Mills that fill clay powder, fertiliser and feed into woven sacks still stack them by hand, and lose workers over it. They need a column palletizing robot: a post that turns, a jib arm that travels up and down it, and a gripper for filled sacks. It takes sacks from a conveyor, stacks them on pallets standing round it, and unstacks them again.

It is sold through dealers. Their fitters receive it lying on a lorry, put it up with a forklift and a hired crane, and repair it with hand tools and parts from local stock. The maker is a small welding and machining works that cannot pay for dies, moulds or casting patterns.

The hall is dusty and runs two shifts. The floor is thick concrete that may be drilled. The robot works behind a fence, with a category 1 stop to IEC 60204-1. A sack must stay in the gripper when current or air fails. Small holes in the cloth are accepted, torn sacks are not. The control cabinet is a separate job.

| Target | Value |
|---|---|
| Yearly volume | 150 |
| Cost to build, without cabinet | at most 9,000 euros |
| Load | one sack of 50 kg, about 900 x 500 x 200 mm |
| Sack's centre from the post's axis | 1.1 to 2.3 m |
| Top of the sack, picked or laid | 0.3 to 1.8 m above the floor |
| Turn of the post | at least 300 degrees |
| Rate | 300 sacks an hour |
| Height | at most 4.0 m |
| Floor fixing | within 1.4 x 1.4 m |
| Mass | at most 1,500 kg |
| Supply | 380 V three-phase, air at 6 bar |
| Tool face | ISO 9409-1-125-6-M10 |

## Design

**What the brief asks of the machine**

300 sacks an hour is 12 s a sack. The worst load is a sack at full reach while the lift brakes or the column swings. I estimate the gripper at 39 kg, the outer link with its wrist drive at 45 kg, and the carriage with inner link and elbow drive at 128 kg.

**1. Reaching both near and far: an arm that folds level**

A telescopic jib would need long slides in the dust and would stick out behind the post. Two links that fold in a horizontal plane cover the range, and no elbow motor has to hold weight. The elbow stands 1,515 mm from the column's axis and the wrist 1,050 mm further, so the reach is 2,565 mm straight and 980 mm folded by 140 degrees.

**2. Lifting 262 kg with a modest motor: a counterweight in the column**

Without a counterweight the drive would hold 262 kg x 9.81 = 2.6 kN all day, nearly the whole 2.7 kN that a 15 N m servo gives through a 15:1 worm box. Three steel slabs, 300 x 450 x 150 mm together, weigh 159 kg. The drive then holds 1.0 kN, and a ramp of 4 m/s² adds 421 kg x 4 = 1.7 kN, before friction and the rotor's inertia. The gearbox allows 5.8 kN for such peaks.

- An open duplex chain, 10B-2, costs less than a long ball screw and tolerates dust. It cannot push, so every ramp stays well under g. It breaks at 44.5 kN, 12 times the 262 kg x (9.81 + 4) = 3.6 kN of a ramp.
- The motor lies flat. Standing up on the worm box it would reach 3.87 m, 0.27 m more, and gain nothing.
- Limit switches trip 150 mm before each end: 38 mm of delay plus 0.95² / (2 x 4) = 113 mm of braking. Buffers follow.

**3. A column sized by what runs inside it**

The counterweight, its guides and the rising leads set the box at 460 x 400 mm, in 8 mm plate with a 10 mm front. Bending at rest gives it 4.2e6 x 230 / 4.8e8 = 2 MPa; the stress round the door's opening under the slew's 4,000 N m must still be worked out. The arm's 4.2 kN m tilts the top of the travel by 4.2e6 x 2,445 / (210,000 x 4.8e8) = 0.0001 rad, or 0.3 mm at the wrist.

Four ball blocks on two size 35 rails carry the arm, 360 mm apart across and 216 mm in height. The worst block takes about 11 kN when the lift brakes, and 4,000 / 0.36 / 2 = 5.6 kN more in a hard swing, against 49.5 kN.

**4. Turning the column without open teeth**

A motor beside the column would need teeth outside, in the dust. Here the toothed inner ring is fixed, the sealed outer ring turns, and the motor rides inside the column. A 25:1 planetary reducer and a 17-tooth pinion in 85 teeth make 125:1, which gives 72 degrees/s and 15 x 125 x 0.88 = 1,650 N m.

The drive's peak is 4,000 N m. Friction under the feet holds only about 1,250 kg x 9.81 x 0.3 x 0.6 m = 2.2 kN m. Ballast enough to stop the machine skating would break the mass limit, so the feet are drilled for M16 anchors.

**5. Leads that survive 330 degrees of turn**

A slip ring for power, encoders and air costs too much. A block clamp grips the harness on the slew axis, and the leads twist 165 degrees each way over 1.55 m up to a cable bar. Cables and hose must be rated for that, 106 degrees a metre. A drag chain takes the arm's leads on to the carriage.

**6. An elbow that carries the arm on its own bearings**

At rest the outer end tilts the elbow with 89 kg x 9.81 x 1.05 m + 45 kg x 9.81 x 0.55 m = 1.16 kN m. Braking on the way down raises that to 1.16 x 13.81 / 9.81 = 1.63 kN m, or 1.67 with the column's stop added. A 121:1 cycloidal reducer has main bearings for 2.0 kN m, so no second bearing is needed. Its drive gives 580 N m, 1,500 at peak. A swing at the slew's peak torque asks about 1,310, and at its rated torque 1,310 x 1,650 / 4,000 = 540.

The inner link is a 200 x 150 x 8 tube, the outer one 160 x 80 x 5. Their nominal stresses at rest are about 14 and 17 MPa, so the welds govern. The carriage plate is 25 mm thick with a pad that makes it 50 mm behind the inner tube, so that it bends less under that weld.

**7. A wrist with a free centre**

A motor on the wrist's axis would force cable and hose round the outside. A 400 W servo stands 78.75 mm aside and drives a hollow wheel, 100:1 in all. The leads make a free coil and pass through the 56 mm bore.

**8. Holding a woven sack**

Suction leaks through dusty woven cloth. Forks need a gap under the sack, which a packed layer does not offer. So ten pointed tines on two shafts enter the top and swing inward under the cloth until they point about 11 degrees upward. Each carries 50 N at rest. To let go they swing back, and a presser strips the sack off. Bistable valves and check valves are meant to keep the jaws shut when current or air fails.

**Making, at 150 a year**

- Frames: laser-cut or flame-cut plate and sawn tube, welded. No patterns are needed.
- Seats for ring, rails, reducers and bearings: machined after welding. The elbow's seat is cut through the lid's 194 mm bore, which also passes the reducer's 190 mm flange.
- Gripper: laser-cut aluminium plates, drilled and reamed. Stainless shafts, presser and tines.
- Gears: hobbed and hardened.
- Junction box: printed in nylon powder, as a mould would not pay.
- Bought: servos, reducers, slewing ring, rails, chain, cylinders, valves. Slew, lift and elbow share one motor frame size.

**Assembly and service**

1. Anchor the base, bolt on the ring, set the column on it.
2. Fit the stop arm through the base hatch and the slew drive through the column's door.
3. Fit rails and blocks. Lower the counterweight onto a bar through the column.
4. Fit the top plate with the lift drive, then the carriage, and close the chain.
5. Fit elbow drive, outer link, wrist and gripper.
6. Run the leads, fit the covers, set switches and zeros.

The same bar carries the counterweight when the chain is changed. Bolted lugs serve the crane, and a bolted rest carries the column when it lies down.

**Check against the brief**

- Load 50 kg: met in force, with 3.3 of 5.8 kN in the lift's ramp, 1.67 of 2.0 kN m on the elbow and 17 of 49.5 kN on a ball block. Life under two shifts is not shown: for bearings and welds it must be worked out before release, then tested, first of all at the inner tube's weld to the carriage.
- Reach 1.1 to 2.3 m: met, 0.98 to 2.565 m. Inside 1.29 m the elbow may only creep, because it has no buffer for full speed.
- Sack's top 0.3 to 1.8 m: met, 0.29 to 2.16 m between the limit switches.
- Turn: met, 330 degrees.
- Rate: to be tested. Two 90 degree swings of 2.0 s, 3 m of lift in four moves, 4.1 s in all, and 1.7 s for the gripper make 9.8 s. The elbow's creep inside 1.29 m comes on top and has yet to be added.
- Height: met, 3.60 m.
- Floor fixing: met, 1.12 x 1.19 m with clamps.
- Mass: 1,250 to 1,350 kg by estimate, to be weighed.
- Supply: met with 380 V and 6 bar; the cabinet must make the wrist servo's 220 V.
- Tool face: threads and recess follow the standard. The rim does not: it is 200 mm across, not 160. Before release it must be turned down to 160 mm, which leaves the gripper's deck a narrower seat.
- Stop: the drives and brakes are chosen for category 1. It is to be tested with the cabinet.
- Sack held without current or air: provided for by the valves, to be tested. A torn hose can still open a jaw, so the check valves must move from the valve island to the jaw cylinders.
- Cost: not costed; it must be added up against the 9,000 euros before release. Plate weldments, the open chain, catalogue reducers and the shared motor frame serve it.
- Repair: drives, chain and rails unscrew with hand tools. Whether ring, reducers and servos are in local stock must be asked of the dealers.

Weak spots still open: the tines pierce the cloth, and whether a full sack then tears is to be tested; if so, their number or shape must change. The rails are covered only above the carriage and need a cover below it too. The sprocket has no guard, 3.4 m up behind the fence, and needs one for fitters beside it.

The gravest: nothing catches the arm if the chain breaks, and a fitter may be standing under it. The robot must be sold with a steel prop that stands on the column's flange, and its manual must have the carriage lowered onto the prop before anyone steps under the arm. The model does not yet have these changes: it still shows the tool face's rim at 200 mm and lacks the prop, the lower rail cover, the sprocket's guard and check valves at the jaws.

design.py (build123d, millimetres) builds the pieces and their assembly, and ends with product, the parts list, where each made piece names the folder of its shop programs. Part 1 of 6:

FILE: design.py
"""Four-axis column palletizer: turning column, chain lift with counterweight, folding arm, hook gripper for bags.

The tines are lowered into the top of a woven bag and swing inward under its cloth ;
to let go they swing back, and the presser strips the bag off.
It is anchored to the floor and works behind a fence."""
import math
from collections import namedtuple
from functools import cache

from build123d import *


# ---------------------------------------------------------------- standard sizes
PITCH = {3: 0.5, 4: 0.7, 5: 0.8, 6: 1, 8: 1.25, 10: 1.5, 12: 1.75, 16: 2, 20: 2.5}  # ISO 261, coarse
CLEAR = {3: 3.4, 4: 4.5, 5: 5.5, 6: 6.6, 8: 9, 10: 11, 12: 13.5, 16: 17.5, 20: 22}  # ISO 273, medium
CAP_HEAD = {3: (5.5, 2.5), 4: (7, 3), 5: (8.5, 4), 6: (10, 5), 8: (13, 6), 10: (16, 8), 12: (18, 10), 16: (24, 14)}  # ISO 4762: head, key
BUTTON_HEAD = {4: (7.6, 2.2, 2.5), 5: (9.5, 2.75, 3), 6: (10.5, 3.3, 4), 8: (14, 4.4, 5)}  # ISO 7380: head, height, key
SUNK_HEAD = {5: (11.2, 3), 12: (26.88, 8)}  # ISO 10642: head, key
COUNTERBORE = {5: (10, 5.5), 6: (11, 6.5), 8: (15, 8.5), 10: (18, 10.5), 12: (20, 12.5), 16: (26, 17)}  # DIN 974: diameter, depth
NUT = {8: (13, 6.8), 12: (18, 10.8), 16: (24, 14.8), 20: (30, 18)}  # ISO 4032: across flats, height
WASHER_M6 = (6.4, 12, 1.6)  # ISO 7089
HEX_HEAD_M16 = (24, 10)  # ISO 4017: across flats, height
THIN_NUT = {12: (18, 6), 20: (30, 10)}  # ISO 4035
Key = namedtuple("Key", "w h sunk hub")  # DIN 6885: width, height, depth in the shaft, depth in the hub
KEYS = {14: Key(5, 5, 3, 2.3), 22: Key(6, 6, 3.5, 2.8), 35: Key(10, 8, 5, 3.3)}
Splines = namedtuple("Splines", "teeth minor major width")  # ISO 14, centred on the minor diameter
SPLINE_R, SPLINE_OVER, SPLINE_PLAY = 0.5, 0.2, 0.02  # corners and head room of a hardened hub's grooves; play off the shaft
GLAND, GLAND_NUT = (16, 8, 19, 23, 10), (22, 5)  # M16 x 1.5: thread, its length, flats, height, thickest cable; flats, height
SLIP = 0.04  # play of a spigot or a slip fit, off the shaft
PRESS_FIT = 0.04  # what a pressed bush or pin is larger than its reamed hole
WELD_GAP = 0.1  # play of a plate that is let into a tube
DOWEL_FIT = 0.02  # a dowel's hole is reamed so much under size where it is driven in, and over size where it slides
LEAD_IN = 0.5

# ---------------------------------------------------------------- axes
SLEW_RANGE, ELBOW_RANGE, WRIST_RANGE = 165, 140, 180
PAYLOAD = 50  # kg, one bag
ELBOW_X = -1515
OUTER_LINK = 1050
WRIST_X = ELBOW_X - OUTER_LINK
WRIST_TURN = 11

# ---------------------------------------------------------------- base
BASE_L, BASE_W, BASE_H = 850, 800, 385
BASE_TOP_T, BASE_WALL, BASE_BEND, BASE_RETURN = 20, 6, 8, 130
FOOT, FOOT_T, FOOT_R, FOOT_HOLES, ANCHOR_HOLE = 220, 12, 15, 170, 18
FOOT_X, FOOT_Y = (-485, 410), 402
BASE_WALL_H = BASE_H - BASE_TOP_T - FOOT_T
PANEL_W = BASE_W - 2 * BASE_RETURN
RIB_Y, RIB_WINDOW, RIB_WINDOW_R = 120, (640, 200), 40  # the stop arm swings through the windows
BASE_BORE, SEAT_DEPTH = 170, 1
DRAIN, DRAIN_PCD = 6.6, {"base": 380, "elbow": 212, "hub": 160}  # drain holes
HATCH, HATCH_T, HATCH_Z, HATCH_OPENING, HATCH_SCREWS = (250, 260), 6, 190, (200, 210), (226, 236)
PLUG_Z, PLUG_CUTOUT, PLUG_SCREWS, PLUG_BODY = 165, (82, 120), (70, 148), (96, 165, 90)  # size 48 B multipole housing
TUBE_W, TUBE_H, TUBE_WALL, TUBE_R = 160, 80, 4, 8  # fork pockets; the outer link is as wide and as high
FORK_L, FORK_Z, FORK_VENT, FORK_VENT_IN = 570, 2, 10, 25
CLAMP, CLAMP_T, CLAMP_EYE = (70, 190), 10, 50
STUD_X, STUD_Y, STUD_L = (-395, 490), -580, 135
NAMEPLATE, NAMEPLATE_AT = (110, 45, 1), (350, -325)
HARNESS_D, HARNESS_LOW, HARNESS_BEND, HARNESS_DIP = 48, 55, 80, (350, 180)  # the bundle, wrapped in rubber tape to 50 and squeezed by its clamp; its run under the slew axis, its bend up, and where it dips from the connector
HARNESS_CLAMP, HARNESS_SCREWS, HARNESS_COVER_T = (86, 30, 33), 66, 3  # each half of a block clamp, DIN 3015-1 group 6
HARNESS_Z = HARNESS_LOW + HARNESS_BEND + HARNESS_CLAMP[1] / 2
HARNESS_POST_T, HARNESS_POST_FOOT = 10, (30, 80)  # its foot lies between these heights, under the ribs' windows

# ---------------------------------------------------------------- slew
RING_OD, RING_H, RING_STEP, RING_RACE, RING_GAP, RING_BALL = 700, 65, 11, 600, 2, 25
RING_BOLTS, RING_OUTER_PCD, RING_THREAD = 20, 660, 32
RING_INNER_PCD, RING_RELIEF, RING_FACE = 520, 450, 50
RING_NIPPLE = 208  # degrees
RING_Z = BASE_H - SEAT_DEPTH
FLANGE_Z = RING_Z + RING_STEP + RING_H
FLANGE_T, FLANGE_SPIGOT, FLANGE_BORE = 20, 5, 96
BOLT_WAY, BOLT_WAY_ANGLES = 30, (72, 108)  # as the column turns, each of the inner ring's bolts comes under one of these
SLEW_M, SLEW_Z1, SLEW_Z2, SLEW_BACKLASH, SLEW_REDUCTION = 5, 17, 85, 0.1, 25  # pinion and ring are each thinned by the backlash
SLEW_CENTRES, SLEW_ANGLE = SLEW_M * (SLEW_Z2 - SLEW_Z1) / 2, 36
DRIVE_PLATE, DRIVE_PLATE_T = ((25, 70), (100, -12), (209, -12), (209, 184), (25, 184)), 20  # its corners
DRIVE_SCREWS = ((42, 165), (42, 95), (108, 6), (190, 6))  # beside the reducer, open from above
SLEW_STOP = 167  # where a pad meets the post
STOP_TUBE, STOP_TUBE_WALL, STOP_TUBE_R, STOP_TUBE_Z = 120, 8, 16, 220
EDGE_GUARD = (2.5, 12)  # on the tube's mouth: thickness, and height of its lips
STOP_ARM_Z, STOP_T, STOP_HUB, STOP_NECK, STOP_REACH, STOP_PLAY, STOP_SCREWS = 235, 40, 170, 36, 320, 1, 60
STOP_PAD, STOP_PAD_SCREWS, STOP_PAD_GRIP, STOP_BAR = (80, 40, 28), 44, 12, 60
CAM_R, CAM_W, CAM_T, CAM_HALF, CAM_ANGLE = 106, 22, 25, 40, 270  # one switch finds home at its edge, the other the last 25 degrees of the range
SWITCH_L, SWITCH_GAP = 80, 2  # M12 inductive switch, sure to 3.2
CUP_X, CUP = -213, (50, 90)
WASHERS = {"large": (56, 10, 12), "small": (22, 5, 5)}  # shaft end washers: d, thickness, screw

# ---------------------------------------------------------------- bought drives
Frame = namedtuple("Frame", "side flange circle screw spigot spigot_h shaft shaft_l rotor cap cap_h plug plug_l")
FRAME_130 = Frame(130, 12, 145, 8, 110, 5, 22, 55, 68, 100, 47, 28, 42)  # IEC servo flanges
FRAME_60 = Frame(60, 8, 70, 5, 50, 3, 14, 30, 28, 58, 23, 14, 12)
SLEW_MOTOR_L, LIFT_MOTOR_L, BRAKE_L, LIFT_CAP, ELBOW_MOTOR_L, WRIST_MOTOR_L = 215, 185, 55, 30, 170, 79
ELBOW_BRAKE_L = 45  # inside the motor's housing
Planetary = namedtuple("Planetary", "side length spigot spigot_h circle screw boss shoulder splines seat frame")
SLEW_BOX = Planetary(142, 170, 130, DRIVE_PLATE_T + FLANGE_T + FLANGE_SPIGOT, 165, 10, 55, 48, Splines(8, 36, 42, 7), 50, FRAME_130)  # its nose holds the output bearings
WRIST_BOX = Planetary(62, 62, 40, 3, 52, 5, 20, 14, Splines(6, 13, 16, 3.5), 20, FRAME_60)
WORM_L, WORM_W, WORM_H, WORM_AXIS, WORM_CENTRES = 220, 140, 230, 105, 90
WORM_REACH, WORM_FEET, WORM_HUB, WORM_WHEEL, WORM_D, WORM_CAP, WORM_RATIO = 170, (140, 100), 50, 150, 36, 72, 15
WORM_WAIST, WORM_PLUG, WORM_LABEL = (84, 6), (17, 32), (30, 34, 20, 2)  # recess between its feet; oil plug: flats, height; label: size, place
RV_FLANGE, RV_FLANGE_T, RV_SPIGOT, RV_LOW, RV_HIGH, RV_PCD, RV_BOLTS = 190, 24, 160, 18, 14, 175, 16  # size 60 cycloidal reducer
O_RING, O_GROOVE = 3, (2.4, 4)  # cord; groove depth and width
RV_OUT, RV_NOSE, RV_OUT_PCD, RV_OUT_BOLTS, RV_INPUT, RV_RATIO = 136, 29, 100, 8, 35, 121

# ---------------------------------------------------------------- column
COL_D, COL_W, COL_WALL, FRONT_T, TOP_T, COL_TOP = 450, 400, 8, 10, 20, 3326
COL_Z = FLANGE_Z + FLANGE_T
COL_H = COL_TOP - TOP_T - COL_Z
UPPER_H = 340
LOWER_H = COL_H - UPPER_H
FRONT_X = -COL_D / 2 - FRONT_T
WINDOW, SPARE_HOLE = (92, 110), 8.5
DOOR, DOOR_T, DOOR_OPENING, DOOR_SCREWS, DOOR_Z = (330, 700), 2, (270, 640), (302, 672), 1090  # the slew drive passes whole
GUSSET, GUSSET_T, GUSSET_LAND, GUSSET_PITCH = (70, 250), 10, 8, 150
PAD_W, PAD_BAR, PAD_T, RAIL_Y = 50, 20, 15.5, 180
PAD_Z, PAD_L, PAD_HOLES = 495, 1350, 17  # two lengths under each rail
RAIL_W, RAIL_H, RAIL_WAIST, RAIL_PITCH, RAIL_SINK = 34, 29, 25, 80, (14, 12)  # size 35 profile rail
RAIL_Z, RAIL_L, RAIL_END, RAIL_HOLES, RAIL_CAP_T = 515, 2680, 15, 2 * PAD_HOLES, 3.3
BLOCK_H, BLOCK_GAP, BLOCK_W, BLOCK_L, BLOCK_STEEL, BLOCK_HOLES, BLOCK_THREAD = 55, 7.5, 70, 112.4, 80, 50, 12
RETURN_D, RETURN_AT = 9, (54, 22)  # a block's ball return tubes: apart, and over the rail's seat
RAIL_STOP, STOP_HOLES = (35, 30, 12), (0, RAIL_HOLES - 1)  # they only keep the blocks on the rails while the carriage is off
STOP_BOSS = (13.9, 8)  # lies in the rail's counterbore and takes the shear
RAIL_X = FRONT_X - PAD_T
CORNER, CORNER_T, CORNER_X = 38, 20, (20, 198)
CORNER_Y = COL_W / 2 - COL_WALL - CORNER / 2
TOP_FRONT = -335
LUG, LUG_T, LUG_HOLES, LUG_AT = (150, 125), 12, (110, 95), (-22, 2455)
EYE_R, EYE_OUT, EYE_HOLE, EYE_T = 42, 48, 44, 15
LUG_RIB, LUG_RIB_T, LUG_RIB_Z = (55, 45), 6, 30
REST_Z, REST_H, REST_T, REST_L, REST_FLANGE, REST_WALL = 2695, 135, 10, 295, 60, 5
STRAP, STRAP_T, STRAP_X, STRAP_HOLES = (180, 44), 8, 195, 136
CABLE_HOLE, SIDE_HOLE_AT, TOP_HOLE, TOP_HOLE_AT = 80, (90, 2120), 60, (160, -110)
LIMIT_D, LIMIT_PITCH, LIMIT_L, LIMIT_NUT = 30, 1.5, 70, (36, 5)  # inductive switch of 22 mm, sure to 17.8; its nut's flats and height
LIMIT_X, LIMIT_GAP = -170, 10  # the shoes' play and wear, the guides and the flame-cut edge move the gap by 5.5 at most
PARTITION_X, PARTITION_T, PARTITION_TOP, PARTITION_NOTCH = -34, 2, 2350, (110, 50)  # between counterweight and leads
PARK_HOLE, PARK_Y = 26, 40  # a bar of 25 through front and back carries the counterweight while the chain is off
CABLE_BAR, CABLE_BAR_Y, CABLE_BAR_Z, CABLE_TIES = (210, 30, 6), -70, (1700, 2700), (8, 30)  # tie holes: d, pitch
EARTH_LUG = (12, 2, 7, 14)  # M6 ring terminal: width, thickness, d and height of its barrel
EARTH_RIB, EARTH_FLANGE, EARTH_LINK_Y, EARTH_FLOOR = (370, 130), (130, -130), 68, (108, -88)
BELLOWS_X, BELLOWS_END, BELLOWS_W, PLEAT, PLEATS, BELLOWS_T = -370, -262, 472, 28, 58, 2
BELLOWS_TOP_X, BELLOWS_TOP_Y, BELLOWS_LOW_Y, BELLOWS_LIP = -320, (-150, 0, 150), (-110, 110), -306

# ---------------------------------------------------------------- lift
LIFT_X, LIFT_Z, WORM_Y = -185, COL_TOP + WORM_AXIS, -110
LIFT_LOW, LIFT_HIGH = -375, 1800  # where the buffers touch
LIFT_SPEED, LIFT_RAMP, LIFT_LAG = 950, 4000, 0.04  # mm/s; mm/s2 of every start and stop, far under g, so the chain stays taut; s until braking begins
LIMIT_AHEAD = round(LIFT_SPEED * LIFT_LAG + LIFT_SPEED ** 2 / (2 * LIFT_RAMP), -1)  # from each limit switch to its buffers
BUFFER, BUFFER_STUD, BUFFER_STROKE = 50, 20, 35  # as high as it is wide
BUFFER_X, BUFFER_Y, BUFFER_BLOCK = -271, {"carriage": 55, "weight": 110}, 62
CHAIN_PITCH, CHAIN_ROLLER, CHAIN_ROW, CHAIN_H = 15.875, 10.16, 16.59, 14.7  # 10B-2, ISO 606
CHAIN_PIN, CHAIN_INNER, CHAIN_PLATE = 5.08, 13.28, 1.6  # pin, width over an inner link, plates
CHAIN_LINKS = 177  # from anchor pin to anchor pin, both connecting links counted
SPROCKET_N, SPROCKET_OD, SPROCKET_T, SPROCKET_HUB, SPROCKET_END = 27, 144, 9, 80, 45
SPROCKET_R = CHAIN_PITCH / 2 / math.sin(math.pi / SPROCKET_N)
SPROCKET_FACE = (CHAIN_ROW + SPROCKET_T) / 2
CHAIN_SLOT = (34, 56)
KEEPER, KEEPER_L, KEEPER_GAP = 14, 88, 2.5  # two pins over the chain keep it in the teeth when it slackens
SHAFT_D, SHAFT_COLLAR, SHAFT_END, SHAFT_KEY_L, CENTRE_HOLE = 35, 45, 132, 50, 4
STAND_Y, STAND_T, STAND_W, STAND_TOP, STAND_BORE = 70, 15, 140, 75, 48
STAND_FOOT, STAND_FOOT_T, STAND_FOOT_Y, STAND_SCREWS, STAND_GUSSET = (160, 125), 12, 122.5, (76, 50, 135), (90, 110)
UCF_SIDE, UCF_HOLES, UCF_T, UCF_HUB, UCF_H, UCF_RING, UCF_L = 117, 92, 16, 88, 34, 46, 44.4  # UCF207
WEIGHT, SLAB_T, TIE_HOLES, TIE_L, TIE_OUT = (300, 450), 50, (180, 300), 160, 20
WEIGHT_TOP = COL_TOP - TOP_T - BUFFER + LIFT_LOW
WEIGHT_X, HANG_X = LIFT_X + SPROCKET_R, LIFT_X - SPROCKET_R
GUIDE, GUIDE_Z, GUIDE_L = (12, 30), 540, 2740
SHOE, SHOE_PLAY, SHOE_SCREWS, SHOE_PITCH, SHOE_SINK = (50, 70, 34), 1, 32, 360, (13, 8)
SHOE_SHIM = 2  # chosen from 0 to 4, to leave the play where the guides stand closest
ANCHOR_HEAD, ANCHOR_EYE, ANCHOR_L, ANCHOR_IN = (16, CHAIN_ROW + CHAIN_INNER, 30), 22, 90, 55

# ---------------------------------------------------------------- carriage and inner link
CARRIAGE, CARRIAGE_T, CARRIAGE_Z, BLOCK_PITCH, ACCESS_HOLE = (480, 330), 25, 1125, 216, 16
BLOCK_SEAT, BLOCK_ROOM = 3, 1  # the near blocks lie against their seat's inner flank, the far ones follow their rail
CARRIAGE_HOLE, CARRIAGE_HOLE_UP = 9, 28
CARRIAGE_PAD, CARRIAGE_PAD_T = (260, 230), 25  # left standing on the plate's back, it keeps the plate flat under the inner tube's weld
CARRIAGE_BACK = RAIL_X - BLOCK_H + BLOCK_SEAT
CARRIAGE_X, CARRIAGE_PAD_X = CARRIAGE_BACK - CARRIAGE_T, CARRIAGE_BACK + CARRIAGE_PAD_T
CARRIAGE_TOP = CARRIAGE_Z + CARRIAGE[1] / 2
HANGER_BLOCK, HANGER_SCREWS, HANGER_Z = (64, 160, 50), (68, 30), 1260  # the block that the chain lifts
INNER_W, INNER_H, INNER_WALL, INNER_R, INNER_TOP = 200, 150, 8, 16, 1190
INNER_Z = INNER_TOP - INNER_H / 2
INNER_RIB, INNER_RIB_T, INNER_RIB_Y, INNER_RIB_TIP, INNER_RIB_FLAT = (660, 95), 8, 79, 14, 36
RIB_HOLES = ((70, 66), (160, 58), (240, 52), (312, 46), (378, 40), (438, 32), (490, 27), (535, 22), (575, 16), (608, 11), (634, 8))  # from the carriage, diameter
SIDE_ENTRY_X, CONDUIT_X, MOTOR_LEADS_X, LEADS_HOLE = -640, (-1250, -1866), -1330, 40
CONDUIT_SHOULDER = (-1815, 1300)
CONDUIT_D, CONDUIT_HOLE, CONDUIT_TOP, FITTING, FITTING_SCREWS = 56, 50, 1448, (70, 34), 84
HUB_D, HUB_WALL, HUB_H, HUB_SEAT_T, LID_T, LID_BORE = 245, 8, 160, 20, 8, 194  # the seat is milled through the lid's bore
HUB_Z = INNER_TOP - HUB_H
RV_Z = HUB_Z + HUB_SEAT_T - SEAT_DEPTH
ADAPTER_H, SEAL = 62, (35, 50, 7)
ELBOW_MOTOR_Z = RV_Z + RV_FLANGE_T + ADAPTER_H
COLLAR_D, COLLAR_T, COLLAR_PCD = 216, 6, 204
POWER_LEAD, ENCODER_LEAD = (12, MOTOR_LEADS_X - 8), (8, MOTOR_LEADS_X + 7)  # the elbow motor's leads: d, and where they rise from the link
ANGLED_PLUG, PLUG_NUT = 80, 8  # degrees that a plug's boot follows its lead round; how far its ring grips the socket
DRAG_X, DRAG_Y, DRAG_LOW = -325, 330, 860  # the centre of the drag chain's bend
DRAG_W, DRAG_H, DRAG_PITCH, DRAG_SIDE, DRAG_BAR, DRAG_PIN, DRAG_END = 100, 55, 65, 8, (16, 5), 20, 58
DRAG_DOWN, DRAG_ROUND, DRAG_UP, DRAG_PLAY = 17, 6, 4, 4  # links from the column down, round the bend and up to the arm; degrees past their stops
DRAG_LINKS, DRAG_BEND = DRAG_DOWN + DRAG_ROUND + DRAG_UP, 180 / DRAG_ROUND
DRAG_R = DRAG_PITCH / 2 / math.sin(math.radians(DRAG_BEND / 2))
DRAG_FIXED, DRAG_MOVING = (DRAG_LOW + links * DRAG_PITCH + DRAG_END for links in (DRAG_DOWN, DRAG_UP))
DRAG_BRACKET_H, DRAG_BRACKET_T, DRAG_SCREWS = 50, 8, (50, 15)  # screws: apart, and below the chain's end

# ---------------------------------------------------------------- outer link and wrist
LOW_HUB_D, LOW_HUB_WALL, LOW_HUB_H, LOW_FLANGE_T, RECESS, LOW_COVER_T = 194, 6, 110, 20, 2, 3
LOW_HUB_TOP = RV_Z - RV_NOSE + RECESS
SECTOR_R, SECTOR_W, SECTOR_T, SECTOR_HALF = 101, 44, 15, {"stop": 14, "lug": 22}  # the elbow's stop and the lug that meets it, in the gap between the links
SECTOR_NOSE, ELBOW_PAD, ELBOW_PAD_R, ELBOW_PAD_GRIP, ELBOW_PAD_STROKE = 12, (28, SECTOR_T, 20), 116, 6, 6  # after the pad's stroke the lug lies on the steel nose
ELBOW_SWITCH_R, ELBOW_ZONE = 139, 123  # from this angle on the lug covers a switch; from full speed with a bag the elbow stops in 14 degrees
ELBOW_STOP = round(180 - sum(SECTOR_HALF.values()) - math.degrees(math.atan(ELBOW_PAD_STROKE / ELBOW_PAD_R)), 1)
OUTER_WALL, OUTER_R = 5, 10
DIAPHRAGM_BORE, DIAPHRAGM_BELOW = 126, 4  # it backs the tube's bottom wall, its corners and their weld; the hub's screws pass its bore
COVER_SPACER = (16, 3.5)  # tube
OUTER_TOP, ACCESS_AT, ACCESS_CAP = 1012, (-1950, -30), (68, 12)
OUTER_Z = OUTER_TOP - TUBE_H / 2
NOSE_R, NOSE_T, NOSE_BACK, NOSE_Z = 115, 3, 154, 895
NOSE_RIM = ((0, 214), (10, 212), (62, 163), (90, 156))  # degrees round from the tip, height
NOSE_LOW = 138
BACK_T, BACK_WINDOW = 20, (140, 60)  # it carries wrist, gripper and bag on the tube's end
FLOOR_T, FLOOR_TOP, FLOOR_BORE = 12, 920, 134
XR_BORE, XR_OD, XR_H, XR_RACE, XR_INNER_PCD, XR_OUTER_PCD, XR_HOLES, XR_LAND = 80, 165, 22, 124, 97, 148, 10, 114  # crossed roller bearing
XR_TOP = FLOOR_TOP - FLOOR_T + RECESS
WRIST_M, WRIST_Z1, WRIST_Z2, WRIST_BACKLASH, WRIST_REDUCTION = 1.5, 21, 84, 0.08, 25
WRIST_CENTRES = WRIST_M * (WRIST_Z1 + WRIST_Z2) / 2
WHEEL_H, WHEEL_FACE, WHEEL_GRIP, WRIST_BORE, PILOT = 35, 18, 20, 56, 3
BRIDGE, BRIDGE_X, BRIDGE_GAP, BRIDGE_SCREWS = (80, 132, 40), 85, (96, 28), ((70, 114), 57)
BRIDGE_DOWEL, NIPPLE_AT, NIPPLE_ROOM = (8, 20), (51.5, 38), 14  # the nipple stands over the wheel's teeth
GEAR_COVER_T, GEAR_COVER_PLAY, GEAR_COVER_X, EARTH_NOTCH = 2, 1, 53, 10
COIL_X, COIL_R, COIL_TOP, COIL_PITCH = -20, 50, 1032, 20  # the free coil of the gripper's cable and hose
TOOL_D, TOOL_H = 200, 12
TOOL_PCD, TOOL_BOLTS, TOOL_DOWEL, TOOL_RECESS = 125, 6, (10, 18), (80, 5)  # holes and recess of ISO 9409-1-125-6-M10
TOOL_Z = XR_TOP - XR_H - TOOL_H
HOME_R, HOME_ANGLE, HOME_CUBE, HOME_Z, HOME_LUG_T, HOME_SCREWS = 145, 110, 40, 888, 6, 24
HOME_LEAD, HOME_LEAD_ANGLE, HOME_LEAD_Z = 10, 97, 975

# ---------------------------------------------------------------- lubrication
GREASE_PORT, GREASE_PLUG_L = 10, 8  # M10 x 1, for nipples to DIN 71412 and plugs to DIN 906
GREASE_ROOM, GREASE_PORT_Z, GREASE_PORT_ANGLES = (132, 34), 25, (90, 135)  # in the elbow's adapter: the room over the reducer, and its fill and vent ports
GREASE_WINDOW, GREASE_DRAIN_AT, GREASE_WAY = 22, (28, 0), 8  # holes in the housing for gun and key; the way down through the reducer's output
DRAIN_RING, DRAIN_RING_SEAT = (12, 2), (16, 1.5)  # O-ring between that output and the hub's flange
LINE_D, LINE_LOOP_Y, LINE_LOOP_R, LINE_LOOP_OUT = 4, 170, 56, 20  # the blocks' feed line loops under the far one, clear of the rail's stop
FEED_Z, BLOCK_PORT, LINE_FITTING = 1095, 43, (9, 9, 15)  # the carriage's nipple; a block's port over the rail's seat; elbow: d, height of its outlet, reach
DISTRIBUTOR, DISTRIBUTOR_SCREWS, DISTRIBUTOR_OUTLETS = (50, 50, 18), 30, 24  # behind the carriage
OILER_POST, OILER_X, OILER_H, OILER_SCREWS, OILER, BRUSH = (25, 50, 50), -52, 32, 34, (50, 85), (40, 20, 15)  # cartridge: d, length; brush: width, height, its back

# ---------------------------------------------------------------- gripper: x across the jaws, y along the bag
DECK, DECK_T = (320, 370), 10
DECK_BORE = 72
DECK_Z = TOOL_Z - DECK_T
PIN_Y, PIN_Z, PIN_D, PIN_L, PIN_COLLAR = 155, 805, 16, 306, (30, 12)
PIN_PLAY = 0.1
HANGER_X, HANGER_W, HANGER_PITCH, EAR_X, EAR_W, EAR_T, EAR_SCREWS = 108, 55, 18, 145, 50, 20, 26
CROSS, CROSS_T, CROSS_TOP, CROSS_END = (404, 132), 15, 766, 230  # thick enough for a jaw that stalls at 6 bar
CROSS_Z = CROSS_TOP - CROSS_T
JAW_X, JAW_Z = 165, 532
ARM_W, ARM_T, ARM_BELOW, ARM_R, ARM_SCREWS, ARM_SCREWS_DOWN = 74, 12, 28, 30, (38, 22), 28
KNEE, KNEE_SCREWS = (60, 40, 50), (30, 29)  # the block behind each arm; its top screws: apart, and behind the arm
BRACE, BRACE_T, BRACE_SCREWS = (80, 130), 6, ((10, -28), (30, -38))  # its screws: behind the arm, and from the top
PROFILE, PROFILE_L, PROFILE_SLOT, PROFILE_HOLES = (30, 60), 258, (6, 12, 7), (-114, -60, -22, 22, 60, 114)
PROFILE_TOP = CROSS_TOP + PROFILE[1]
SPAN, SPAN_T = (320, 80), 10
JAW_BUSH, PIVOT_BUSH, GUIDE_BUSH = (16, 22, 28, 3, 15), (12, 16, 20, 2, 14), (12, 16, 20, 2, 22)  # bore, seat, flange, its thickness, length
JAW_SHAFT_D, END_PLAY = 25, 0.3
JAW_PLAY, JAW_END_PLAY = 0.2, 1  # the shaft finds its own line between two arms that are only screwed on
TINE_D, TINE_L, TINE_POINT, TINE_TIP, TINE_SPIGOT, TINE_PITCH, TINES = 14, 78, 22, 1, (12, 24), 100, 5
LEVER_L, LEVER_T, LEVER_HUB, LEVER_EYE, LEVER_LEAN, CLEVIS_PIN = 67, 10, 20, 12, -14, 12
CYL_Y, PIVOT_X, PIVOT_Z, PIVOT_W, PIVOT_T, PIVOT_SCREWS = 150, 50, 625, 60, 12, 36
CYL_BORE, CYL_D, CYL_STROKE, CYL_CAP, CYL_PISTON, CYL_ROD, CYL_NOSE = 63, 68, 100, 30, 24, 16, 22
CLEVIS, CLEVIS_SLOT, ROD_THREAD = (24, 72, 14), (12, 48), 24  # DIN 71752 G12x48: side, pin from its end, past the pin
PRESS_SIDE, PRESS_L, PRESS_CAP, PRESS_HOLES, PRESS_COLLAR, PRESS_BORE, PRESS_STROKE, PRESS_NECK = 54, 205, 33, 38, (35, 21, 4), 40, 100, 30  # ISO 15552, 40 x 100
YOKE, GUIDE_PITCH, GUIDE_ROD, GUIDE_THREAD, PRESS_BAR = (54, 124, 20), 92, (12, 155), 16, (50, 124, 25)
PRESS_BAR_Z = PROFILE_TOP - PRESS_L - PRESS_NECK - PRESS_STROKE - THIN_NUT[12][1] - PRESS_BAR[2]
PRESSER, PRESSER_T, PRESSER_BEND, TAB_W, TAB_H, TAB_FOOT = (270, 344), 3, 3, 44, 50, 20
VALVE_PLATE, VALVE_PLATE_T, VALVE_PLATE_AT, ISLAND, ISLAND_X, ISLAND_SCREWS = (96, 80), 10, (-178, 87), (60, 76, 42), -194, 60
SILENCER, SILENCER_THREAD, SILENCER_PITCH = (12, 20), (9.73, 6, 0.907), 44  # flats, length; G1/8, its length and pitch; apart
ELBOW_FITTING, AIR_WAY = (14, 18, 20), 5  # push-in elbow: d, height of its outlet, reach
PORT, PORT_PITCH, PORT_DEPTH = 13.16, 1.337, 10  # G1/4, ISO 228
BOX, BOX_WALL, BOX_R, BOX_Y, BOX_EARS, BOX_DROP = (168, 62, 50), 3, 5, -107, 184, 1
LID_SCREWS, LID_PAD, GASKET_T = (155, 28), (6, 2), 3  # the pads leave the gasket two thirds of its thickness
GLAND_X = (-58, -26, 26, 58)  # valves, switches, arm cable, switches; the middle stays free for a deck bolt
BOARD, BOARD_R, BOARD_T, BOARD_HOLE, BOARD_HOLES, BOSS = (140, 40), 2, 1.6, 3.2, (132, 32), (8, 10)
BOARD_PLUGS = [(k * 46, 7) for k in (-1, 0, 1)]  # sensors, arm cable, valves


# ---------------------------------------------------------------- helpers
LOW = (Align.CENTER, Align.CENTER, Align.MIN)
HIGH = (Align.CENTER, Align.CENTER, Align.MAX)
X, Y, Z = Vector(1, 0, 0), Vector(0, 1, 0), Vector(0, 0, 1)


def polar(r, degrees):
    return r * math.cos(math.radians(degrees)), r * math.sin(math.radians(degrees))


def circle_of(d, n, start=0.0):
    return [polar(d / 2, start + 360 * k / n) for k in range(n)]


def grid(dx, dy, x=0.0, y=0.0):
    return [(x + i * dx / 2, y + j * dy / 2) for i in (-1, 1) for j in (-1, 1)]


def pair(d, x=0.0, y=0.0):
    return [(x - d / 2, y), (x + d / 2, y)]


def face(origin, out, x=None):
    """A plane through origin that looks toward out; on an upright one, y is up."""
    out = Vector(out)
    return Plane(origin, x if x is not None else X if abs(out.Z) > 0.9 else Z.cross(out), out)


def at(x, y, z, out=Z, along=None):
    return Location(face((x, y, z), out, along))


def level(z):
    return Plane.XY.offset(z)


UNDERSIDE = Plane((0, 0, 0), X, -Z)


def holes(plane, points, d, depth):
    """Plain holes into the part that is being built, from plane downward."""
    with Locations(*[plane.location * Pos(*p) for p in points]):
        Cylinder(d / 2, depth, align=HIGH, mode=Mode.SUBTRACT)


def seats(plane, points, d, depth):
    """Holes for a fit, with a lead-in at the mouth."""
    holes(plane, points, d, depth)
    with Locations(*[plane.location * Pos(*p) for p in points]):
        Cone(d / 2, d / 2 + LEAD_IN, LEAD_IN, align=HIGH, mode=Mode.SUBTRACT)


def spigot(d, height):
    """A pilot below z = 0, with its play and a lead-in."""
    r = d / 2 - SLIP / 2
    turned([(0, -height), (r - LEAD_IN, -height), (r, LEAD_IN - height), (r, 0), (0, 0)])


def core(m):
    return {8: 6.8, 12: 10.2}.get(m, m - PITCH[m])


def tapped(plane, points, m, depth):
    """Blind threads, with the tap drill three pitches deeper."""
    holes(plane, points, m, depth)
    holes(plane, points, core(m), depth + 3 * PITCH[m])


def counterbored(plane, points, m, depth, sunk=None):
    holes(plane, points, CLEAR[m], depth)
    holes(plane, points, COUNTERBORE[m][0], sunk or COUNTERBORE[m][1])


def outline(*corners):
    with BuildSketch() as sketch:
        with BuildLine():
            Polyline(*corners, close=True)
        make_face()
    return sketch.sketch


def turned(profile):
    """Revolves a list of (radius, z) about z."""
    revolve(Plane.XZ * outline(*profile), Axis.Z)


def keyway(d, z0, z1, angle=0):
    key = KEYS[d]
    with Locations(Pos(0, 0, z0) * Rot(0, 0, angle)):
        Box(d / 2 + key.hub, key.w, z1 - z0, align=(Align.MIN, Align.CENTER, Align.MIN), mode=Mode.SUBTRACT)


def key_shape(d, length, z, height):
    """A round-ended key, or its seat, on the +x side of a shaft along z."""
    with BuildPart() as key:
        with BuildSketch(Plane((d / 2 - KEYS[d].sunk, 0, z), Z, X)):
            SlotOverall(length, KEYS[d].w)
        extrude(amount=height)
    return key.part


def spline_outline(s):
    """A splined shaft's section, with a tooth on +x."""
    with BuildSketch() as section:
        with PolarLocations(0, s.teeth):
            Rectangle(s.major, s.width - SPLINE_PLAY, align=(Align.MIN, Align.CENTER))
        Circle(s.major / 2, mode=Mode.INTERSECT)
        Circle((s.minor - SPLINE_PLAY) / 2)
    return section.sketch


def sector(r, width, half):
    """A piece of a ring about the origin, to each side of +x."""
    with BuildSketch() as ring:
        Circle(r + width)
        Circle(r, mode=Mode.SUBTRACT)
        Polygon((0, 0), polar(2 * (r + width), -half), polar(2 * (r + width), half), align=None, mode=Mode.INTERSECT)
    return ring.sketch


def gear_outline(m, teeth, thinner, outer=1.0, inner=1.25):
    """Involute teeth of 20 degrees, with a tooth on +x."""
    r, pressure = m * teeth / 2, math.radians(20)
    base, root, tip = r * math.cos(pressure), r - inner * m, r + outer * m

    def half(radius):
        a = math.acos(min(base / radius, 1))
        return math.degrees((math.pi * m / 2 - thinner) / (2 * r) + math.tan(pressure) - pressure - math.tan(a) + a)

    start, blend = max(base, root), 0.45 * m * (root < base)
    sweep = math.degrees(blend / root)
    radii = [start + (tip - start) * f for f in (0, 0.12, 0.35, 0.65, 1)]
    with BuildSketch() as sketch:
        with BuildLine():
            for k in range(teeth):
                a, step = 360 * k / teeth, 360 / teeth
                for side in (-1, 1):
                    Spline(*[polar(q, a + side * half(q)) for q in radii])
                    if blend:
                        Line(polar(root + blend, a + side * half(start)), polar(start, a + side * half(start)))
                        ThreePointArc(*[polar(root + blend * up, a + side * (half(start) + sweep * out)) for up, out in ((1, 0), (0.3, 0.3), (0, 1))])
                ThreePointArc(polar(tip, a - half(tip)), polar(tip, a), polar(tip, a + half(tip)))
                ThreePointArc(polar(root, a + half(start) + sweep), polar(root, a + step / 2), polar(root, a + step - half(start) - sweep))
        make_face()
    return sketch.sketch


# ---------------------------------------------------------------- hole patterns that two pieces share
DRAINS = {name: circle_of(d, 4, 45) for name, d in DRAIN_PCD.items()}
OUTER_BOLTS = circle_of(RING_OUTER_PCD, RING_BOLTS)
INNER_BOLTS = circle_of(RING_INNER_PCD, RING_BOLTS)
SLEW_AT = polar(SLEW_CENTRES, SLEW_ANGLE)
SLEW_SCREWS = [(SLEW_AT[0] + x, SLEW_AT[1] + y) for x, y in circle_of(SLEW_BOX.circle, 4, 45)]
BOLT_WAYS = [polar(RING_INNER_PCD / 2, a) for a in BOLT_WAY_ANGLES]
UNDER_RAILS = [(x, y) for x, y in OUTER_BOLTS if x < 0 and abs(abs(y) - RAIL_Y) < RAIL_W]  # a ring spanner turns these two
SLEW_HOME_AT, SLEW_ZONE_AT = polar(CAM_R, CAM_ANGLE), polar(CAM_R, CAM_ANGLE - 180)
STOP_PAD_AT = STOP_REACH - STOP_PAD[0] / 2
RAIL_HOLE_Z = [RAIL_Z + RAIL_END + k * RAIL_PITCH for k in range(RAIL_HOLES)]
BLOCK_AT = grid(2 * RAIL_Y, BLOCK_PITCH)
BLOCK_SCREWS = [p for x, y in BLOCK_AT for p in grid(BLOCK_HOLES, BLOCK_HOLES, x, y)]
PARK_Z = WEIGHT_TOP - WEIGHT[1] - PARK_HOLE / 2
LIMIT_Z = (WEIGHT_TOP - WEIGHT[1] - LIFT_HIGH + LIMIT_AHEAD, WEIGHT_TOP - LIFT_LOW - LIMIT_AHEAD)  # the counterweight trips them
CORNER_AT = [(x, s * CORNER_Y) for x in CORNER_X for s in (-1, 1)]
WORM_SCREWS = grid(*WORM_FEET, LIFT_X, WORM_Y)
STAND_AT = grid(STAND_SCREWS[0], STAND_SCREWS[1], LIFT_X, STAND_SCREWS[2])
OILER_AT = [(0, s * OILER_SCREWS / 2) for s in (-1, 1)]
OILER_FACES = [face((s * OILER_POST[0] / 2, 0, OILER_H), s * X) for s in (-1, 1)]
FEED_Y = LINE_LOOP_Y + LINE_LOOP_R
BLOCK_PORT_FACES = [face((0, s * BLOCK_L / 2, BLOCK_PORT), s * Y) for s in (-1, 1)]
RETURN_FACE = face((0, BLOCK_STEEL / 2, RETURN_AT[1]), Y)
DOOR_AT = grid(*DOOR_SCREWS) + grid(DOOR_SCREWS[0], DOOR_SCREWS[1] / 3)
STRAP_SCREW = (STRAP_X - STRAP_HOLES / 2, REST_Z)
WELD_NUTS = grid(*LUG_HOLES, *LUG_AT) + [STRAP_SCREW]
HANGER_AT = grid(*HANGER_SCREWS)
RV_SCREWS = circle_of(RV_PCD, RV_BOLTS, 180 / RV_BOLTS)
RV_OUT_SCREWS = circle_of(RV_OUT_PCD, RV_OUT_BOLTS)
COLLAR_SCREWS = circle_of(COLLAR_PCD, 4)
ELBOW_SWITCH_AT = [polar(ELBOW_SWITCH_R, s * (180 - SECTOR_HALF["lug"] - ELBOW_ZONE)) for s in (-1, 1)]
ELBOW_PAD_SEATS = [Rot(0, 0, s * SECTOR_HALF["stop"]) * at(ELBOW_PAD_R + ELBOW_PAD[0] / 2, s * (ELBOW_PAD_STROKE - ELBOW_PAD[2]), SECTOR_T / 2, s * Y) for s in (-1, 1)]
ADAPTER_PORTS = [face((*polar(RV_FLANGE / 2, a), GREASE_PORT_Z), (*polar(1, a), 0)) for a in GREASE_PORT_ANGLES]
XR_OUTER, XR_INNER = circle_of(XR_OUTER_PCD, XR_HOLES, 18), circle_of(XR_INNER_PCD, XR_HOLES)
BRIDGE_AT = [(x, s * BRIDGE_SCREWS[1]) for x in BRIDGE_SCREWS[0] for s in (-1, 1)]
BRIDGE_DOWELS, GEAR_COVER_AT = ([(x, s * BRIDGE_SCREWS[1]) for s in (-1, 1)] for x in (sum(BRIDGE_SCREWS[0]) / 2, GEAR_COVER_X))
TOOL_SCREWS, DOWEL_AT = circle_of(TOOL_PCD, TOOL_BOLTS, 30), (TOOL_PCD / 2, 0)
TARGET_AT = polar(HOME_R, HOME_ANGLE - WRIST_TURN)
DECK_SCREWS = [(x, y + s * HANGER_PITCH / 2) for x, y in grid(2 * HANGER_X, 2 * PIN_Y) for s in (-1, 1)]
ISLAND_FACE = face((0, -ISLAND[1] / 2, ISLAND[2] / 3), -Y)
BOARD_AT = grid(*BOARD_HOLES) + [(0, BOARD_HOLES[1] / 2)]
BOX_MID = -BOX_DROP - BOX[2] / 2
BOX_SCREWS = pair(BOX_EARS, 0, BOX_Y)
PIVOT_GAP = CYL_D / 2 + END_PLAY + PIVOT_BUSH[3]
# On the near cross plate; the far one is the same, turned half round.
EAR_AT = [(s * EAR_X, -PIN_Y + t * EAR_SCREWS / 2) for s in (-1, 1) for t in (-1, 1)]
KNEE_AT = [p for s in (-1, 1) for p in pair(KNEE_SCREWS[0], s * JAW_X, -CROSS_END + ARM_T + KNEE_SCREWS[1])]
PIVOT_AT = grid(PIVOT_SCREWS, 2 * PIVOT_GAP + PIVOT_T, PIVOT_X, -CYL_Y)
TINE_Y = [(k - (TINES - 1) / 2) * TINE_PITCH for k in range(TINES)]
TAB_Y = [y + TINE_PITCH / 2 for y in TINE_Y[:-1]]
JAW_SHOULDER = CROSS_END - ARM_T - JAW_BUSH[3] - JAW_END_PLAY
EYE_AT = (JAW_X + polar(LEVER_L, 90 - LEVER_LEAN)[0], JAW_Z + polar(LEVER_L, 90 - LEVER_LEAN)[1])
CYL_REACH = math.dist((PIVOT_X, PIVOT_Z), EYE_AT)
CYL_DIP = math.degrees(math.atan2(PIVOT_Z - EYE_AT[1], EYE_AT[0] - PIVOT_X))
CYL_BACK = CYL_CAP + CYL_STROKE + CYL_PISTON  # from the trunnion to the middle of the rear cap
ROD_SHOULDER = CYL_REACH - CLEVIS[1] - THIN_NUT[12][1]


# ================================================================ standard parts
def socket(key, top, depth):
    with BuildSketch(level(top)) as hexagon:
        RegularPolygon(key / 2, 6, major_radius=False)
    extrude(hexagon.sketch, -depth, mode=Mode.SUBTRACT)


@cache
def make_cap_screw(m, length):
    head, key = CAP_HEAD[m]
    with BuildPart() as screw:
        turned([(0, -length), (m / 2, -length), (m / 2, 0), (head / 2, 0), (head / 2, 0.9 * m), (head / 2 - 0.1 * m, m), (0, m)])
        socket(key, m, 0.55 * m)
    return screw.part


@cache
def make_button_screw(m, length):
    head, height, key = BUTTON_HEAD[m]
    with BuildPart() as screw:
        turned([(0, -length), (m / 2, -length), (m / 2, 0), (head / 2, 0), (head / 2, 0.15 * height), (0.42 * head, 0.6 * height), (0.65 * key, height), (0, height)])
        socket(key, height, 0.6 * height)
    return screw.part


@cache
def make_sunk_screw(m, length):
    head, key = SUNK_HEAD[m]
    with BuildPart() as screw:
        turned([(0, -length), (m / 2, -length), (m / 2, (m - head) / 2), (head / 2, 0), (0, 0)])
        socket(key, 0, 0.35 * m)
    return screw.part


@cache
def make_set_screw(m, length):
    with BuildPart() as screw:
        turned([(0, -length), (0.3 * m, -length), (m / 2, 0.2 * m - length), (m / 2, 0), (0, 0)])
        socket(m / 2, 0, 0.4 * m)
    return screw.part


@cache
def make_tapping_screw(length):
    with BuildPart() as screw:  # 2.9, pan head
        turned([(0, -length), (1.45, -length), (1.45, 0), (2.8, 0), (2.8, 1.5), (1.8, 2.4), (0, 2.4)])
    return screw.part


def hexagon(flats, height):
    with BuildSketch() as section:
        RegularPolygon(flats / 2, 6, major_radius=False)
    extrude(section.sketch, height)


@cache
def make_hex_bolt(length):
    with BuildPart() as bolt:
        hexagon(*HEX_HEAD_M16)
        Cylinder(8, length, align=HIGH)
    return bolt.part


@cache
def make_nut(m, thin=False):
    flats, height = (THIN_NUT if thin else NUT)[m]
    with BuildPart() as nut:
        with BuildSketch():
            RegularPolygon(flats / 2, 6, major_radius=False)
            Circle(m / 2, mode=Mode.SUBTRACT)
        extrude(amount=height)
    return nut.part


@cache
def make_washer():
    bore, d, thickness = WASHER_M6
    with BuildPart() as washer:
        Cylinder(d / 2, thickness, align=LOW)
        Hole(bore / 2)
    return washer.part


@cache
def make_rod(m, length):
    with BuildPart() as rod:
        Cylinder(m / 2, length, align=HIGH)
    return rod.part


@cache
def make_dowel(d, length):
    with BuildPart() as pin:
        Cylinder(d / 2, length, align=LOW)
        chamfer(pin.edges().filter_by(GeomType.CIRCLE), LEAD_IN)
    return pin.part


@cache
def make_key(d, length):
    return key_shape(d, length, 0, KEYS[d].h)


@cache
def make_bush(size):
    """Sintered bronze; the flange stands on z = 0, the sleeve points down."""
    bore, seat, flange, thick, length = size
    r = (seat + PRESS_FIT) / 2
    with BuildPart() as bush:
        turned([(bore / 2, thick - length), (r, thick - length), (r, 0), (flange / 2, 0), (flange / 2, thick), (bore / 2, thick)])
    return bush.part

@cache
def make_grommet(hole, wall):
    r = hole / 2
    with BuildPart() as grommet:
        turned([(r - 2.5, -wall - 2), (r + 2, -wall - 2), (r + 2, -wall), (r, -wall), (r, 0), (r + 4, 0), (r + 4, 2.5), (r - 2.5, 2.5)])
    return grommet.part


@cache
def make_hole_plug():
    """Its bead snaps in under the column's flange."""
    r, wall = BOLT_WAY / 2, FLANGE_T + FLANGE_SPIGOT
    with BuildPart() as cap:
        turned([(r - 1.5, -wall - 3), (r - 0.5, -wall - 3), (r + 0.4, -wall - 0.4), (r, -wall), (r, 0), (r + 3, 0), (r + 3, 1.5), (0, 1.5), (0, 0), (r - 1.5, 0)])
    return cap.part


@cache
def make_gland():
    """Body, seal and dome nut; the thread points down."""
    d, thread, flats, height, lead = GLAND
    with BuildPart() as gland:
        hexagon(flats, 0.65 * height)
        turned([(0, -thread), (d / 2, -thread), (d / 2, 0), (flats / 2 - 0.5, 0), (flats / 2 - 0.5, 0.8 * height), (lead / 2 + 1.5, height), (0, height)])
        holes(level(height), [(0, 0)], lead, height + thread)
    return gland.part


@cache
def make_gland_nut():
    with BuildPart() as nut:
        hexagon(*GLAND_NUT)
        Hole(GLAND[0] / 2)
    return nut.part


@cache
def make_grease_nipple(m):
    with BuildPart() as nipple:  # DIN 71412 A
        hexagon(m + 1, 3)
        turned([(0, -5.5), (m / 2, -5.5), (m / 2, 3), (2.45, 4.4), (2.45, 5.8), (3.25, 6.8), (3.25, 7.9), (1.6, 10.5), (0, 10.5)])
        holes(level(3), [(0, 0)], 2.5, 8.5)
    return nipple.part


@cache
def make_grease_plug():
    with BuildPart() as stopper:  # DIN 906; it seals in its taper thread
        Cylinder(GREASE_PORT / 2, GREASE_PLUG_L, align=HIGH)
        socket(GREASE_PORT / 2, 0, GREASE_PLUG_L / 2)
    return stopper.part


@cache
def make_drain_o_ring():
    with BuildPart() as ring:
        Torus(sum(DRAIN_RING) / 2, DRAIN_RING[1] / 2)
    return ring.part


@cache
def make_grease_elbow():
    """M6 down from z = 0, with a swivelling push-in outlet toward +x."""
    d, height, reach = LINE_FITTING
    with BuildPart() as elbow:
        hexagon(d, 4)
        turned([(0, -5), (3, -5), (3, 4), (d / 2 - 0.2, 4), (d / 2 - 0.2, height + d / 2), (0, height + d / 2)])
        with Locations(at(0, 0, height, X)):
            Cylinder(d / 2 - 0.7, reach, align=LOW)
        holes(level(height + 2), [(0, 0)], 3, height + 7)
        holes(face((reach, 0, height), X), [(0, 0)], 2.5, reach)
    return elbow.part


@cache
def make_grease_distributor():
    """Its back lies on z = 0; the inlet faces -y, and two outlets each side."""
    w, h, t = DISTRIBUTOR
    with BuildPart() as block:
        Box(w, h, t, align=LOW)
        holes(level(t), pair(DISTRIBUTOR_SCREWS), CLEAR[5], t)
        holes(face((0, -h / 2, t / 2), -Y), [(0, 0)], 2.5, 8)
        for s in (-1, 1):
            holes(face((s * w / 2, 0, t / 2), s * X), pair(DISTRIBUTOR_OUTLETS), 2.5, 8)
    return block.part


@cache
def make_oil_cartridge():
    (d, length), r = OILER, GREASE_PORT / 2
    with BuildPart() as cartridge:
        turned([(0, -GREASE_PLUG_L), (r, -GREASE_PLUG_L), (r, 0), (2 * r, 0), (2 * r, 8), (d / 2, 22), (d / 2, length - 3), (d / 2 - 3, length), (0, length)])
        holes(level(0), [(0, 0)], LINE_D, GREASE_PLUG_L)
    return cartridge.part


@cache
def make_oil_brush():
    """Its thread points down; the bristles reach the chain."""
    w, h, back = BRUSH
    with BuildPart() as brush:
        Cylinder(GREASE_PORT / 2, GREASE_PLUG_L, align=HIGH)
        Box(w, h, back, align=LOW)
        Box(w - 4, h - 6, OILER_X - OILER_POST[0] / 2 - WEIGHT_X - CHAIN_H / 2, align=LOW)
        holes(level(back), [(0, 0)], LINE_D, back + GREASE_PLUG_L)
    return brush.part


@cache
def make_buffer():
    """Cellular polyurethane on a steel plate, its stud down from z = 0."""
    r = BUFFER / 2
    with BuildPart() as buffer:
        turned([(0, -BUFFER_STUD), (5, -BUFFER_STUD), (5, 0), (r, 0), (r, BUFFER - 4), (r - 4, BUFFER), (0, BUFFER)])
    return buffer.part


@cache
def make_stop_pad():
    """Solid polyurethane on a steel plate."""
    with BuildPart() as pad:
        Box(*STOP_PAD, align=LOW)
        counterbored(level(STOP_PAD[2]), pair(STOP_PAD_SCREWS), 8, STOP_PAD[2], STOP_PAD[2] - STOP_PAD_GRIP)
    return pad.part


@cache
def make_elbow_pad():
    """Solid polyurethane on a steel plate."""
    with BuildPart() as pad:
        Box(*ELBOW_PAD, align=LOW)
        counterbored(level(ELBOW_PAD[2]), [(0, 0)], 5, ELBOW_PAD[2], ELBOW_PAD[2] - ELBOW_PAD_GRIP)
    return pad.part


@cache
def make_switch():
    """M12 x 1; the sensing face lies on z = 0."""
    with BuildPart() as switch:
        turned([(0, 0), (5, 0), (5, 2), (6, 2), (6, SWITCH_L), (0, SWITCH_L)])
    return switch.part


@cache
def make_limit_switch():
    """The sensing face lies on z = 0."""
    r = LIMIT_D / 2
    with BuildPart() as switch:
        turned([(0, 0), (r - 1.5, 0), (r - 1.5, 2), (r, 2), (r, LIMIT_L), (0, LIMIT_L)])
    return switch.part


@cache
def make_limit_nut():
    with BuildPart() as nut:
        hexagon(*LIMIT_NUT)
        Hole(LIMIT_D / 2)
    return nut.part


# ================================================================ bought drives
def motor_section(f):
    with BuildSketch() as section:
        RectangleRounded(f.side, f.side, f.side / 16)
        with PolarLocations(f.circle / 2, 4, 45):  # flutes for the screws and their key
            Circle(CAP_HEAD[f.screw][0] / 2 + 1, mode=Mode.SUBTRACT)
            Rectangle(f.side / 4, 1.3 * f.screw, align=(Align.MIN, Align.CENTER), mode=Mode.SUBTRACT)
        with PolarLocations(f.side / 2, 4):
            with GridLocations(1, f.side / 6, 1, 4 if f.side > 100 else 2):
                Rectangle(f.side / 45, f.side / 30, mode=Mode.SUBTRACT)
    return section.sketch


def plug(f, x, z):
    with Locations(at(x - 4, 0, z, X)):
        Cylinder(0.4 * f.plug, f.plug_l + 4, align=LOW)
    with Locations(at(x + 0.35 * f.plug_l, 0, z, X)):
        Cylinder(f.plug / 2, 0.45 * f.plug_l, align=LOW)
    holes(face((x + f.plug_l, 0, z), X), [(0, 0)], 0.6 * f.plug, 0.6 * f.plug_l)


def winding(f, length):
    """Where the stator begins and ends."""
    return 2 * f.flange, length - 1.5 * f.flange


@cache
def make_motor(f, length, brake=0):
    """A servo's housing: flange face on z = 0, shaft toward -z, plug toward +x; a built-in brake takes up its last part."""
    low, high = winding(f, length - brake)
    with BuildPart() as motor:
        with BuildSketch():
            RectangleRounded(f.side, f.side, f.side / 16)
        extrude(amount=f.flange)
        extrude(level(f.flange) * motor_section(f), length - f.flange)
        spigot(f.spigot, f.spigot_h)
        holes(level(f.flange), circle_of(f.circle, 4, 45), CLEAR[f.screw], f.flange)
        holes(level(high), [(0, 0)], 0.86 * f.side, high - low)
        if brake:
            holes(level(length - f.flange), [(0, 0)], 0.86 * f.side, brake - f.flange)
        holes(level(length), [(0, 0)], f.shaft + 3.1, length + f.spigot_h)
        plug(f, f.side / 2, length - 0.75 * f.plug)
    return motor.part


@cache
def make_angled_plug(d, lead, reach):
    """Its ring locks onto a motor's socket of size d, which ends on x = 0; its boot turns the lead down at x = reach."""
    bend, r = 4 * lead, 0.4 * d
    with BuildPart() as hood:
        with BuildSketch(Plane.YZ.offset(reach - bend)) as section:
            Circle(r)
            Circle(lead / 2 + 0.5, mode=Mode.SUBTRACT)
        revolve(axis=Axis((reach - bend, 0, -bend), Y), revolution_arc=ANGLED_PLUG)
        extrude(section.sketch, reach - bend, dir=-X)
        with BuildSketch(Plane.YZ):
            Circle(d / 2 + 1)
            Circle(r, mode=Mode.SUBTRACT)
        extrude(amount=PLUG_NUT, both=True)
    return hood.part


@cache
def make_stator(f, length):
    low, high = winding(f, length)
    with BuildPart() as stator:
        turned([(f.rotor / 2 + 0.5, low), (0.43 * f.side, low), (0.43 * f.side, high), (f.rotor / 2 + 0.5, high)])
    return stator.part


@cache
def make_rotor(f, length, brake=0):
    """Keyed shaft, journals, magnet drum, the brake's disc if it has one, and the encoder's disc."""
    low, high = winding(f, length)
    end, r, journal = length + brake, f.shaft / 2 - SLIP / 4, f.shaft / 2 + 1.5
    disc = [(journal, length + 8), (0.3 * f.side, length + 8), (0.3 * f.side, length + 14), (journal, length + 14)] if brake else []
    with BuildPart() as rotor:
        turned([(0, -f.shaft_l), (r, -f.shaft_l), (r, -f.spigot_h), (journal, -f.spigot_h), (journal, low + 0.2), (f.rotor / 2, low + 0.2), (f.rotor / 2, high - 0.2),
                (journal, high - 0.2),
                *disc, (journal, end + 5), (f.cap / 4, end + 5), (f.cap / 4, end + 7), (0, end + 7)])
        add(key_shape(f.shaft, 0.6 * f.shaft_l, -0.64 * f.shaft_l, KEYS[f.shaft].h))
    return rotor.part


@cache
def make_brake(f):
    with BuildPart() as brake:
        extrude(motor_section(f), BRAKE_L)
        holes(level(14.3), [(0, 0)], 0.62 * f.side, 6.6)
        holes(level(BRAKE_L), [(0, 0)], f.shaft + 3.4, BRAKE_L)
    return brake.part


@cache
def make_built_in_brake(f, length):
    with BuildPart() as brake:
        Cylinder(0.43 * f.side, length - f.flange, align=LOW)
        holes(level(14.3), [(0, 0)], 0.62 * f.side, 6.6)
        Hole(f.shaft / 2 + 1.7)
    return brake.part


@cache
def make_encoder(f, height):
    with BuildPart() as cap:
        with BuildSketch():
            RegularPolygon(0.48 * f.cap, 8, major_radius=False, rotation=22.5)
        extrude(amount=height)
        chamfer(cap.edges().group_by(Axis.Z)[-1], f.cap / 16)
        holes(level(height - 5), [(0, 0)], 0.7 * f.cap, height - 5)
        plug(f._replace(plug=0.75 * f.plug), 0.48 * f.cap, height / 2)
    return cap.part


def end_screw(g):
    return WASHERS["large" if g is SLEW_BOX else "small"][2]


def chamber(g):
    """Where a planetary reducer's gear room begins and ends."""
    return 0.25 * g.length, g.length - g.frame.shaft_l - 4


@cache
def make_planetary_case(g):
    """The output face lies on z = 0; the motor sits on top."""
    f, (low, high) = g.frame, chamber(g)
    with BuildPart() as case:
        Cylinder(g.side / 2 - 1, g.length, align=LOW)
        for z, side, height in ((0, g.side, 2.2 * g.screw), (g.length - 3 * f.screw, f.side + 2, 3 * f.screw)):
            with BuildSketch(level(z)):
                RectangleRounded(side, side, side / 16)
            extrude(amount=height)
        spigot(g.spigot, g.spigot_h)
        holes(level(low), [(0, 0)], g.boss + 0.1, low + g.spigot_h)
        holes(level(high), [(0, 0)], 0.8 * g.side, high - low)
        holes(level(g.length), [(0, 0)], 1.6 * f.shaft + 0.1, g.length - high)
        holes(level(g.length), [(0, 0)], f.spigot, f.spigot_h + 1)
        holes(level(g.length), circle_of(f.circle, 4, 45), f.screw, 2.5 * f.screw)
        holes(UNDERSIDE, circle_of(g.circle, 4, 45), g.screw, 2 * g.screw)
    return case.part


@cache
def make_planetary_output(g):
    """Planet carrier and splined shaft, tapped in its end."""
    low, high = chamber(g)
    tip, m = 1 - g.shoulder - g.seat, end_screw(g)
    with BuildPart() as output:
        turned([(0, -g.shoulder), (g.boss / 2, -g.shoulder), (g.boss / 2, low + 0.2), (0.39 * g.side, low + 0.2), (0.39 * g.side, high - 0.2),
                (0.4 * g.frame.shaft + 0.5, high - 0.2),
                (0.4 * g.frame.shaft + 0.5, low + 3), (0, low + 3)])
        extrude(level(tip) * spline_outline(g.splines), g.seat - 1, dir=Z)
        holes(face((0, 0, tip), -Z), [(0, 0)], m, 2.2 * m)
    return output.part


@cache
def make_planetary_sun(g):
    f, (low, high) = g.frame, chamber(g)
    top = g.length - f.spigot_h - 1.5
    with BuildPart() as sun:
        turned([(0, low + 3.2), (0.4 * f.shaft, low + 3.2), (0.4 * f.shaft, high), (0.8 * f.shaft, high), (0.8 * f.shaft, top), (f.shaft / 2, top),
                (f.shaft / 2, g.length - f.shaft_l), (0, g.length - f.shaft_l)])
        keyway(f.shaft, g.length - f.shaft_l, top)
    return sun.part
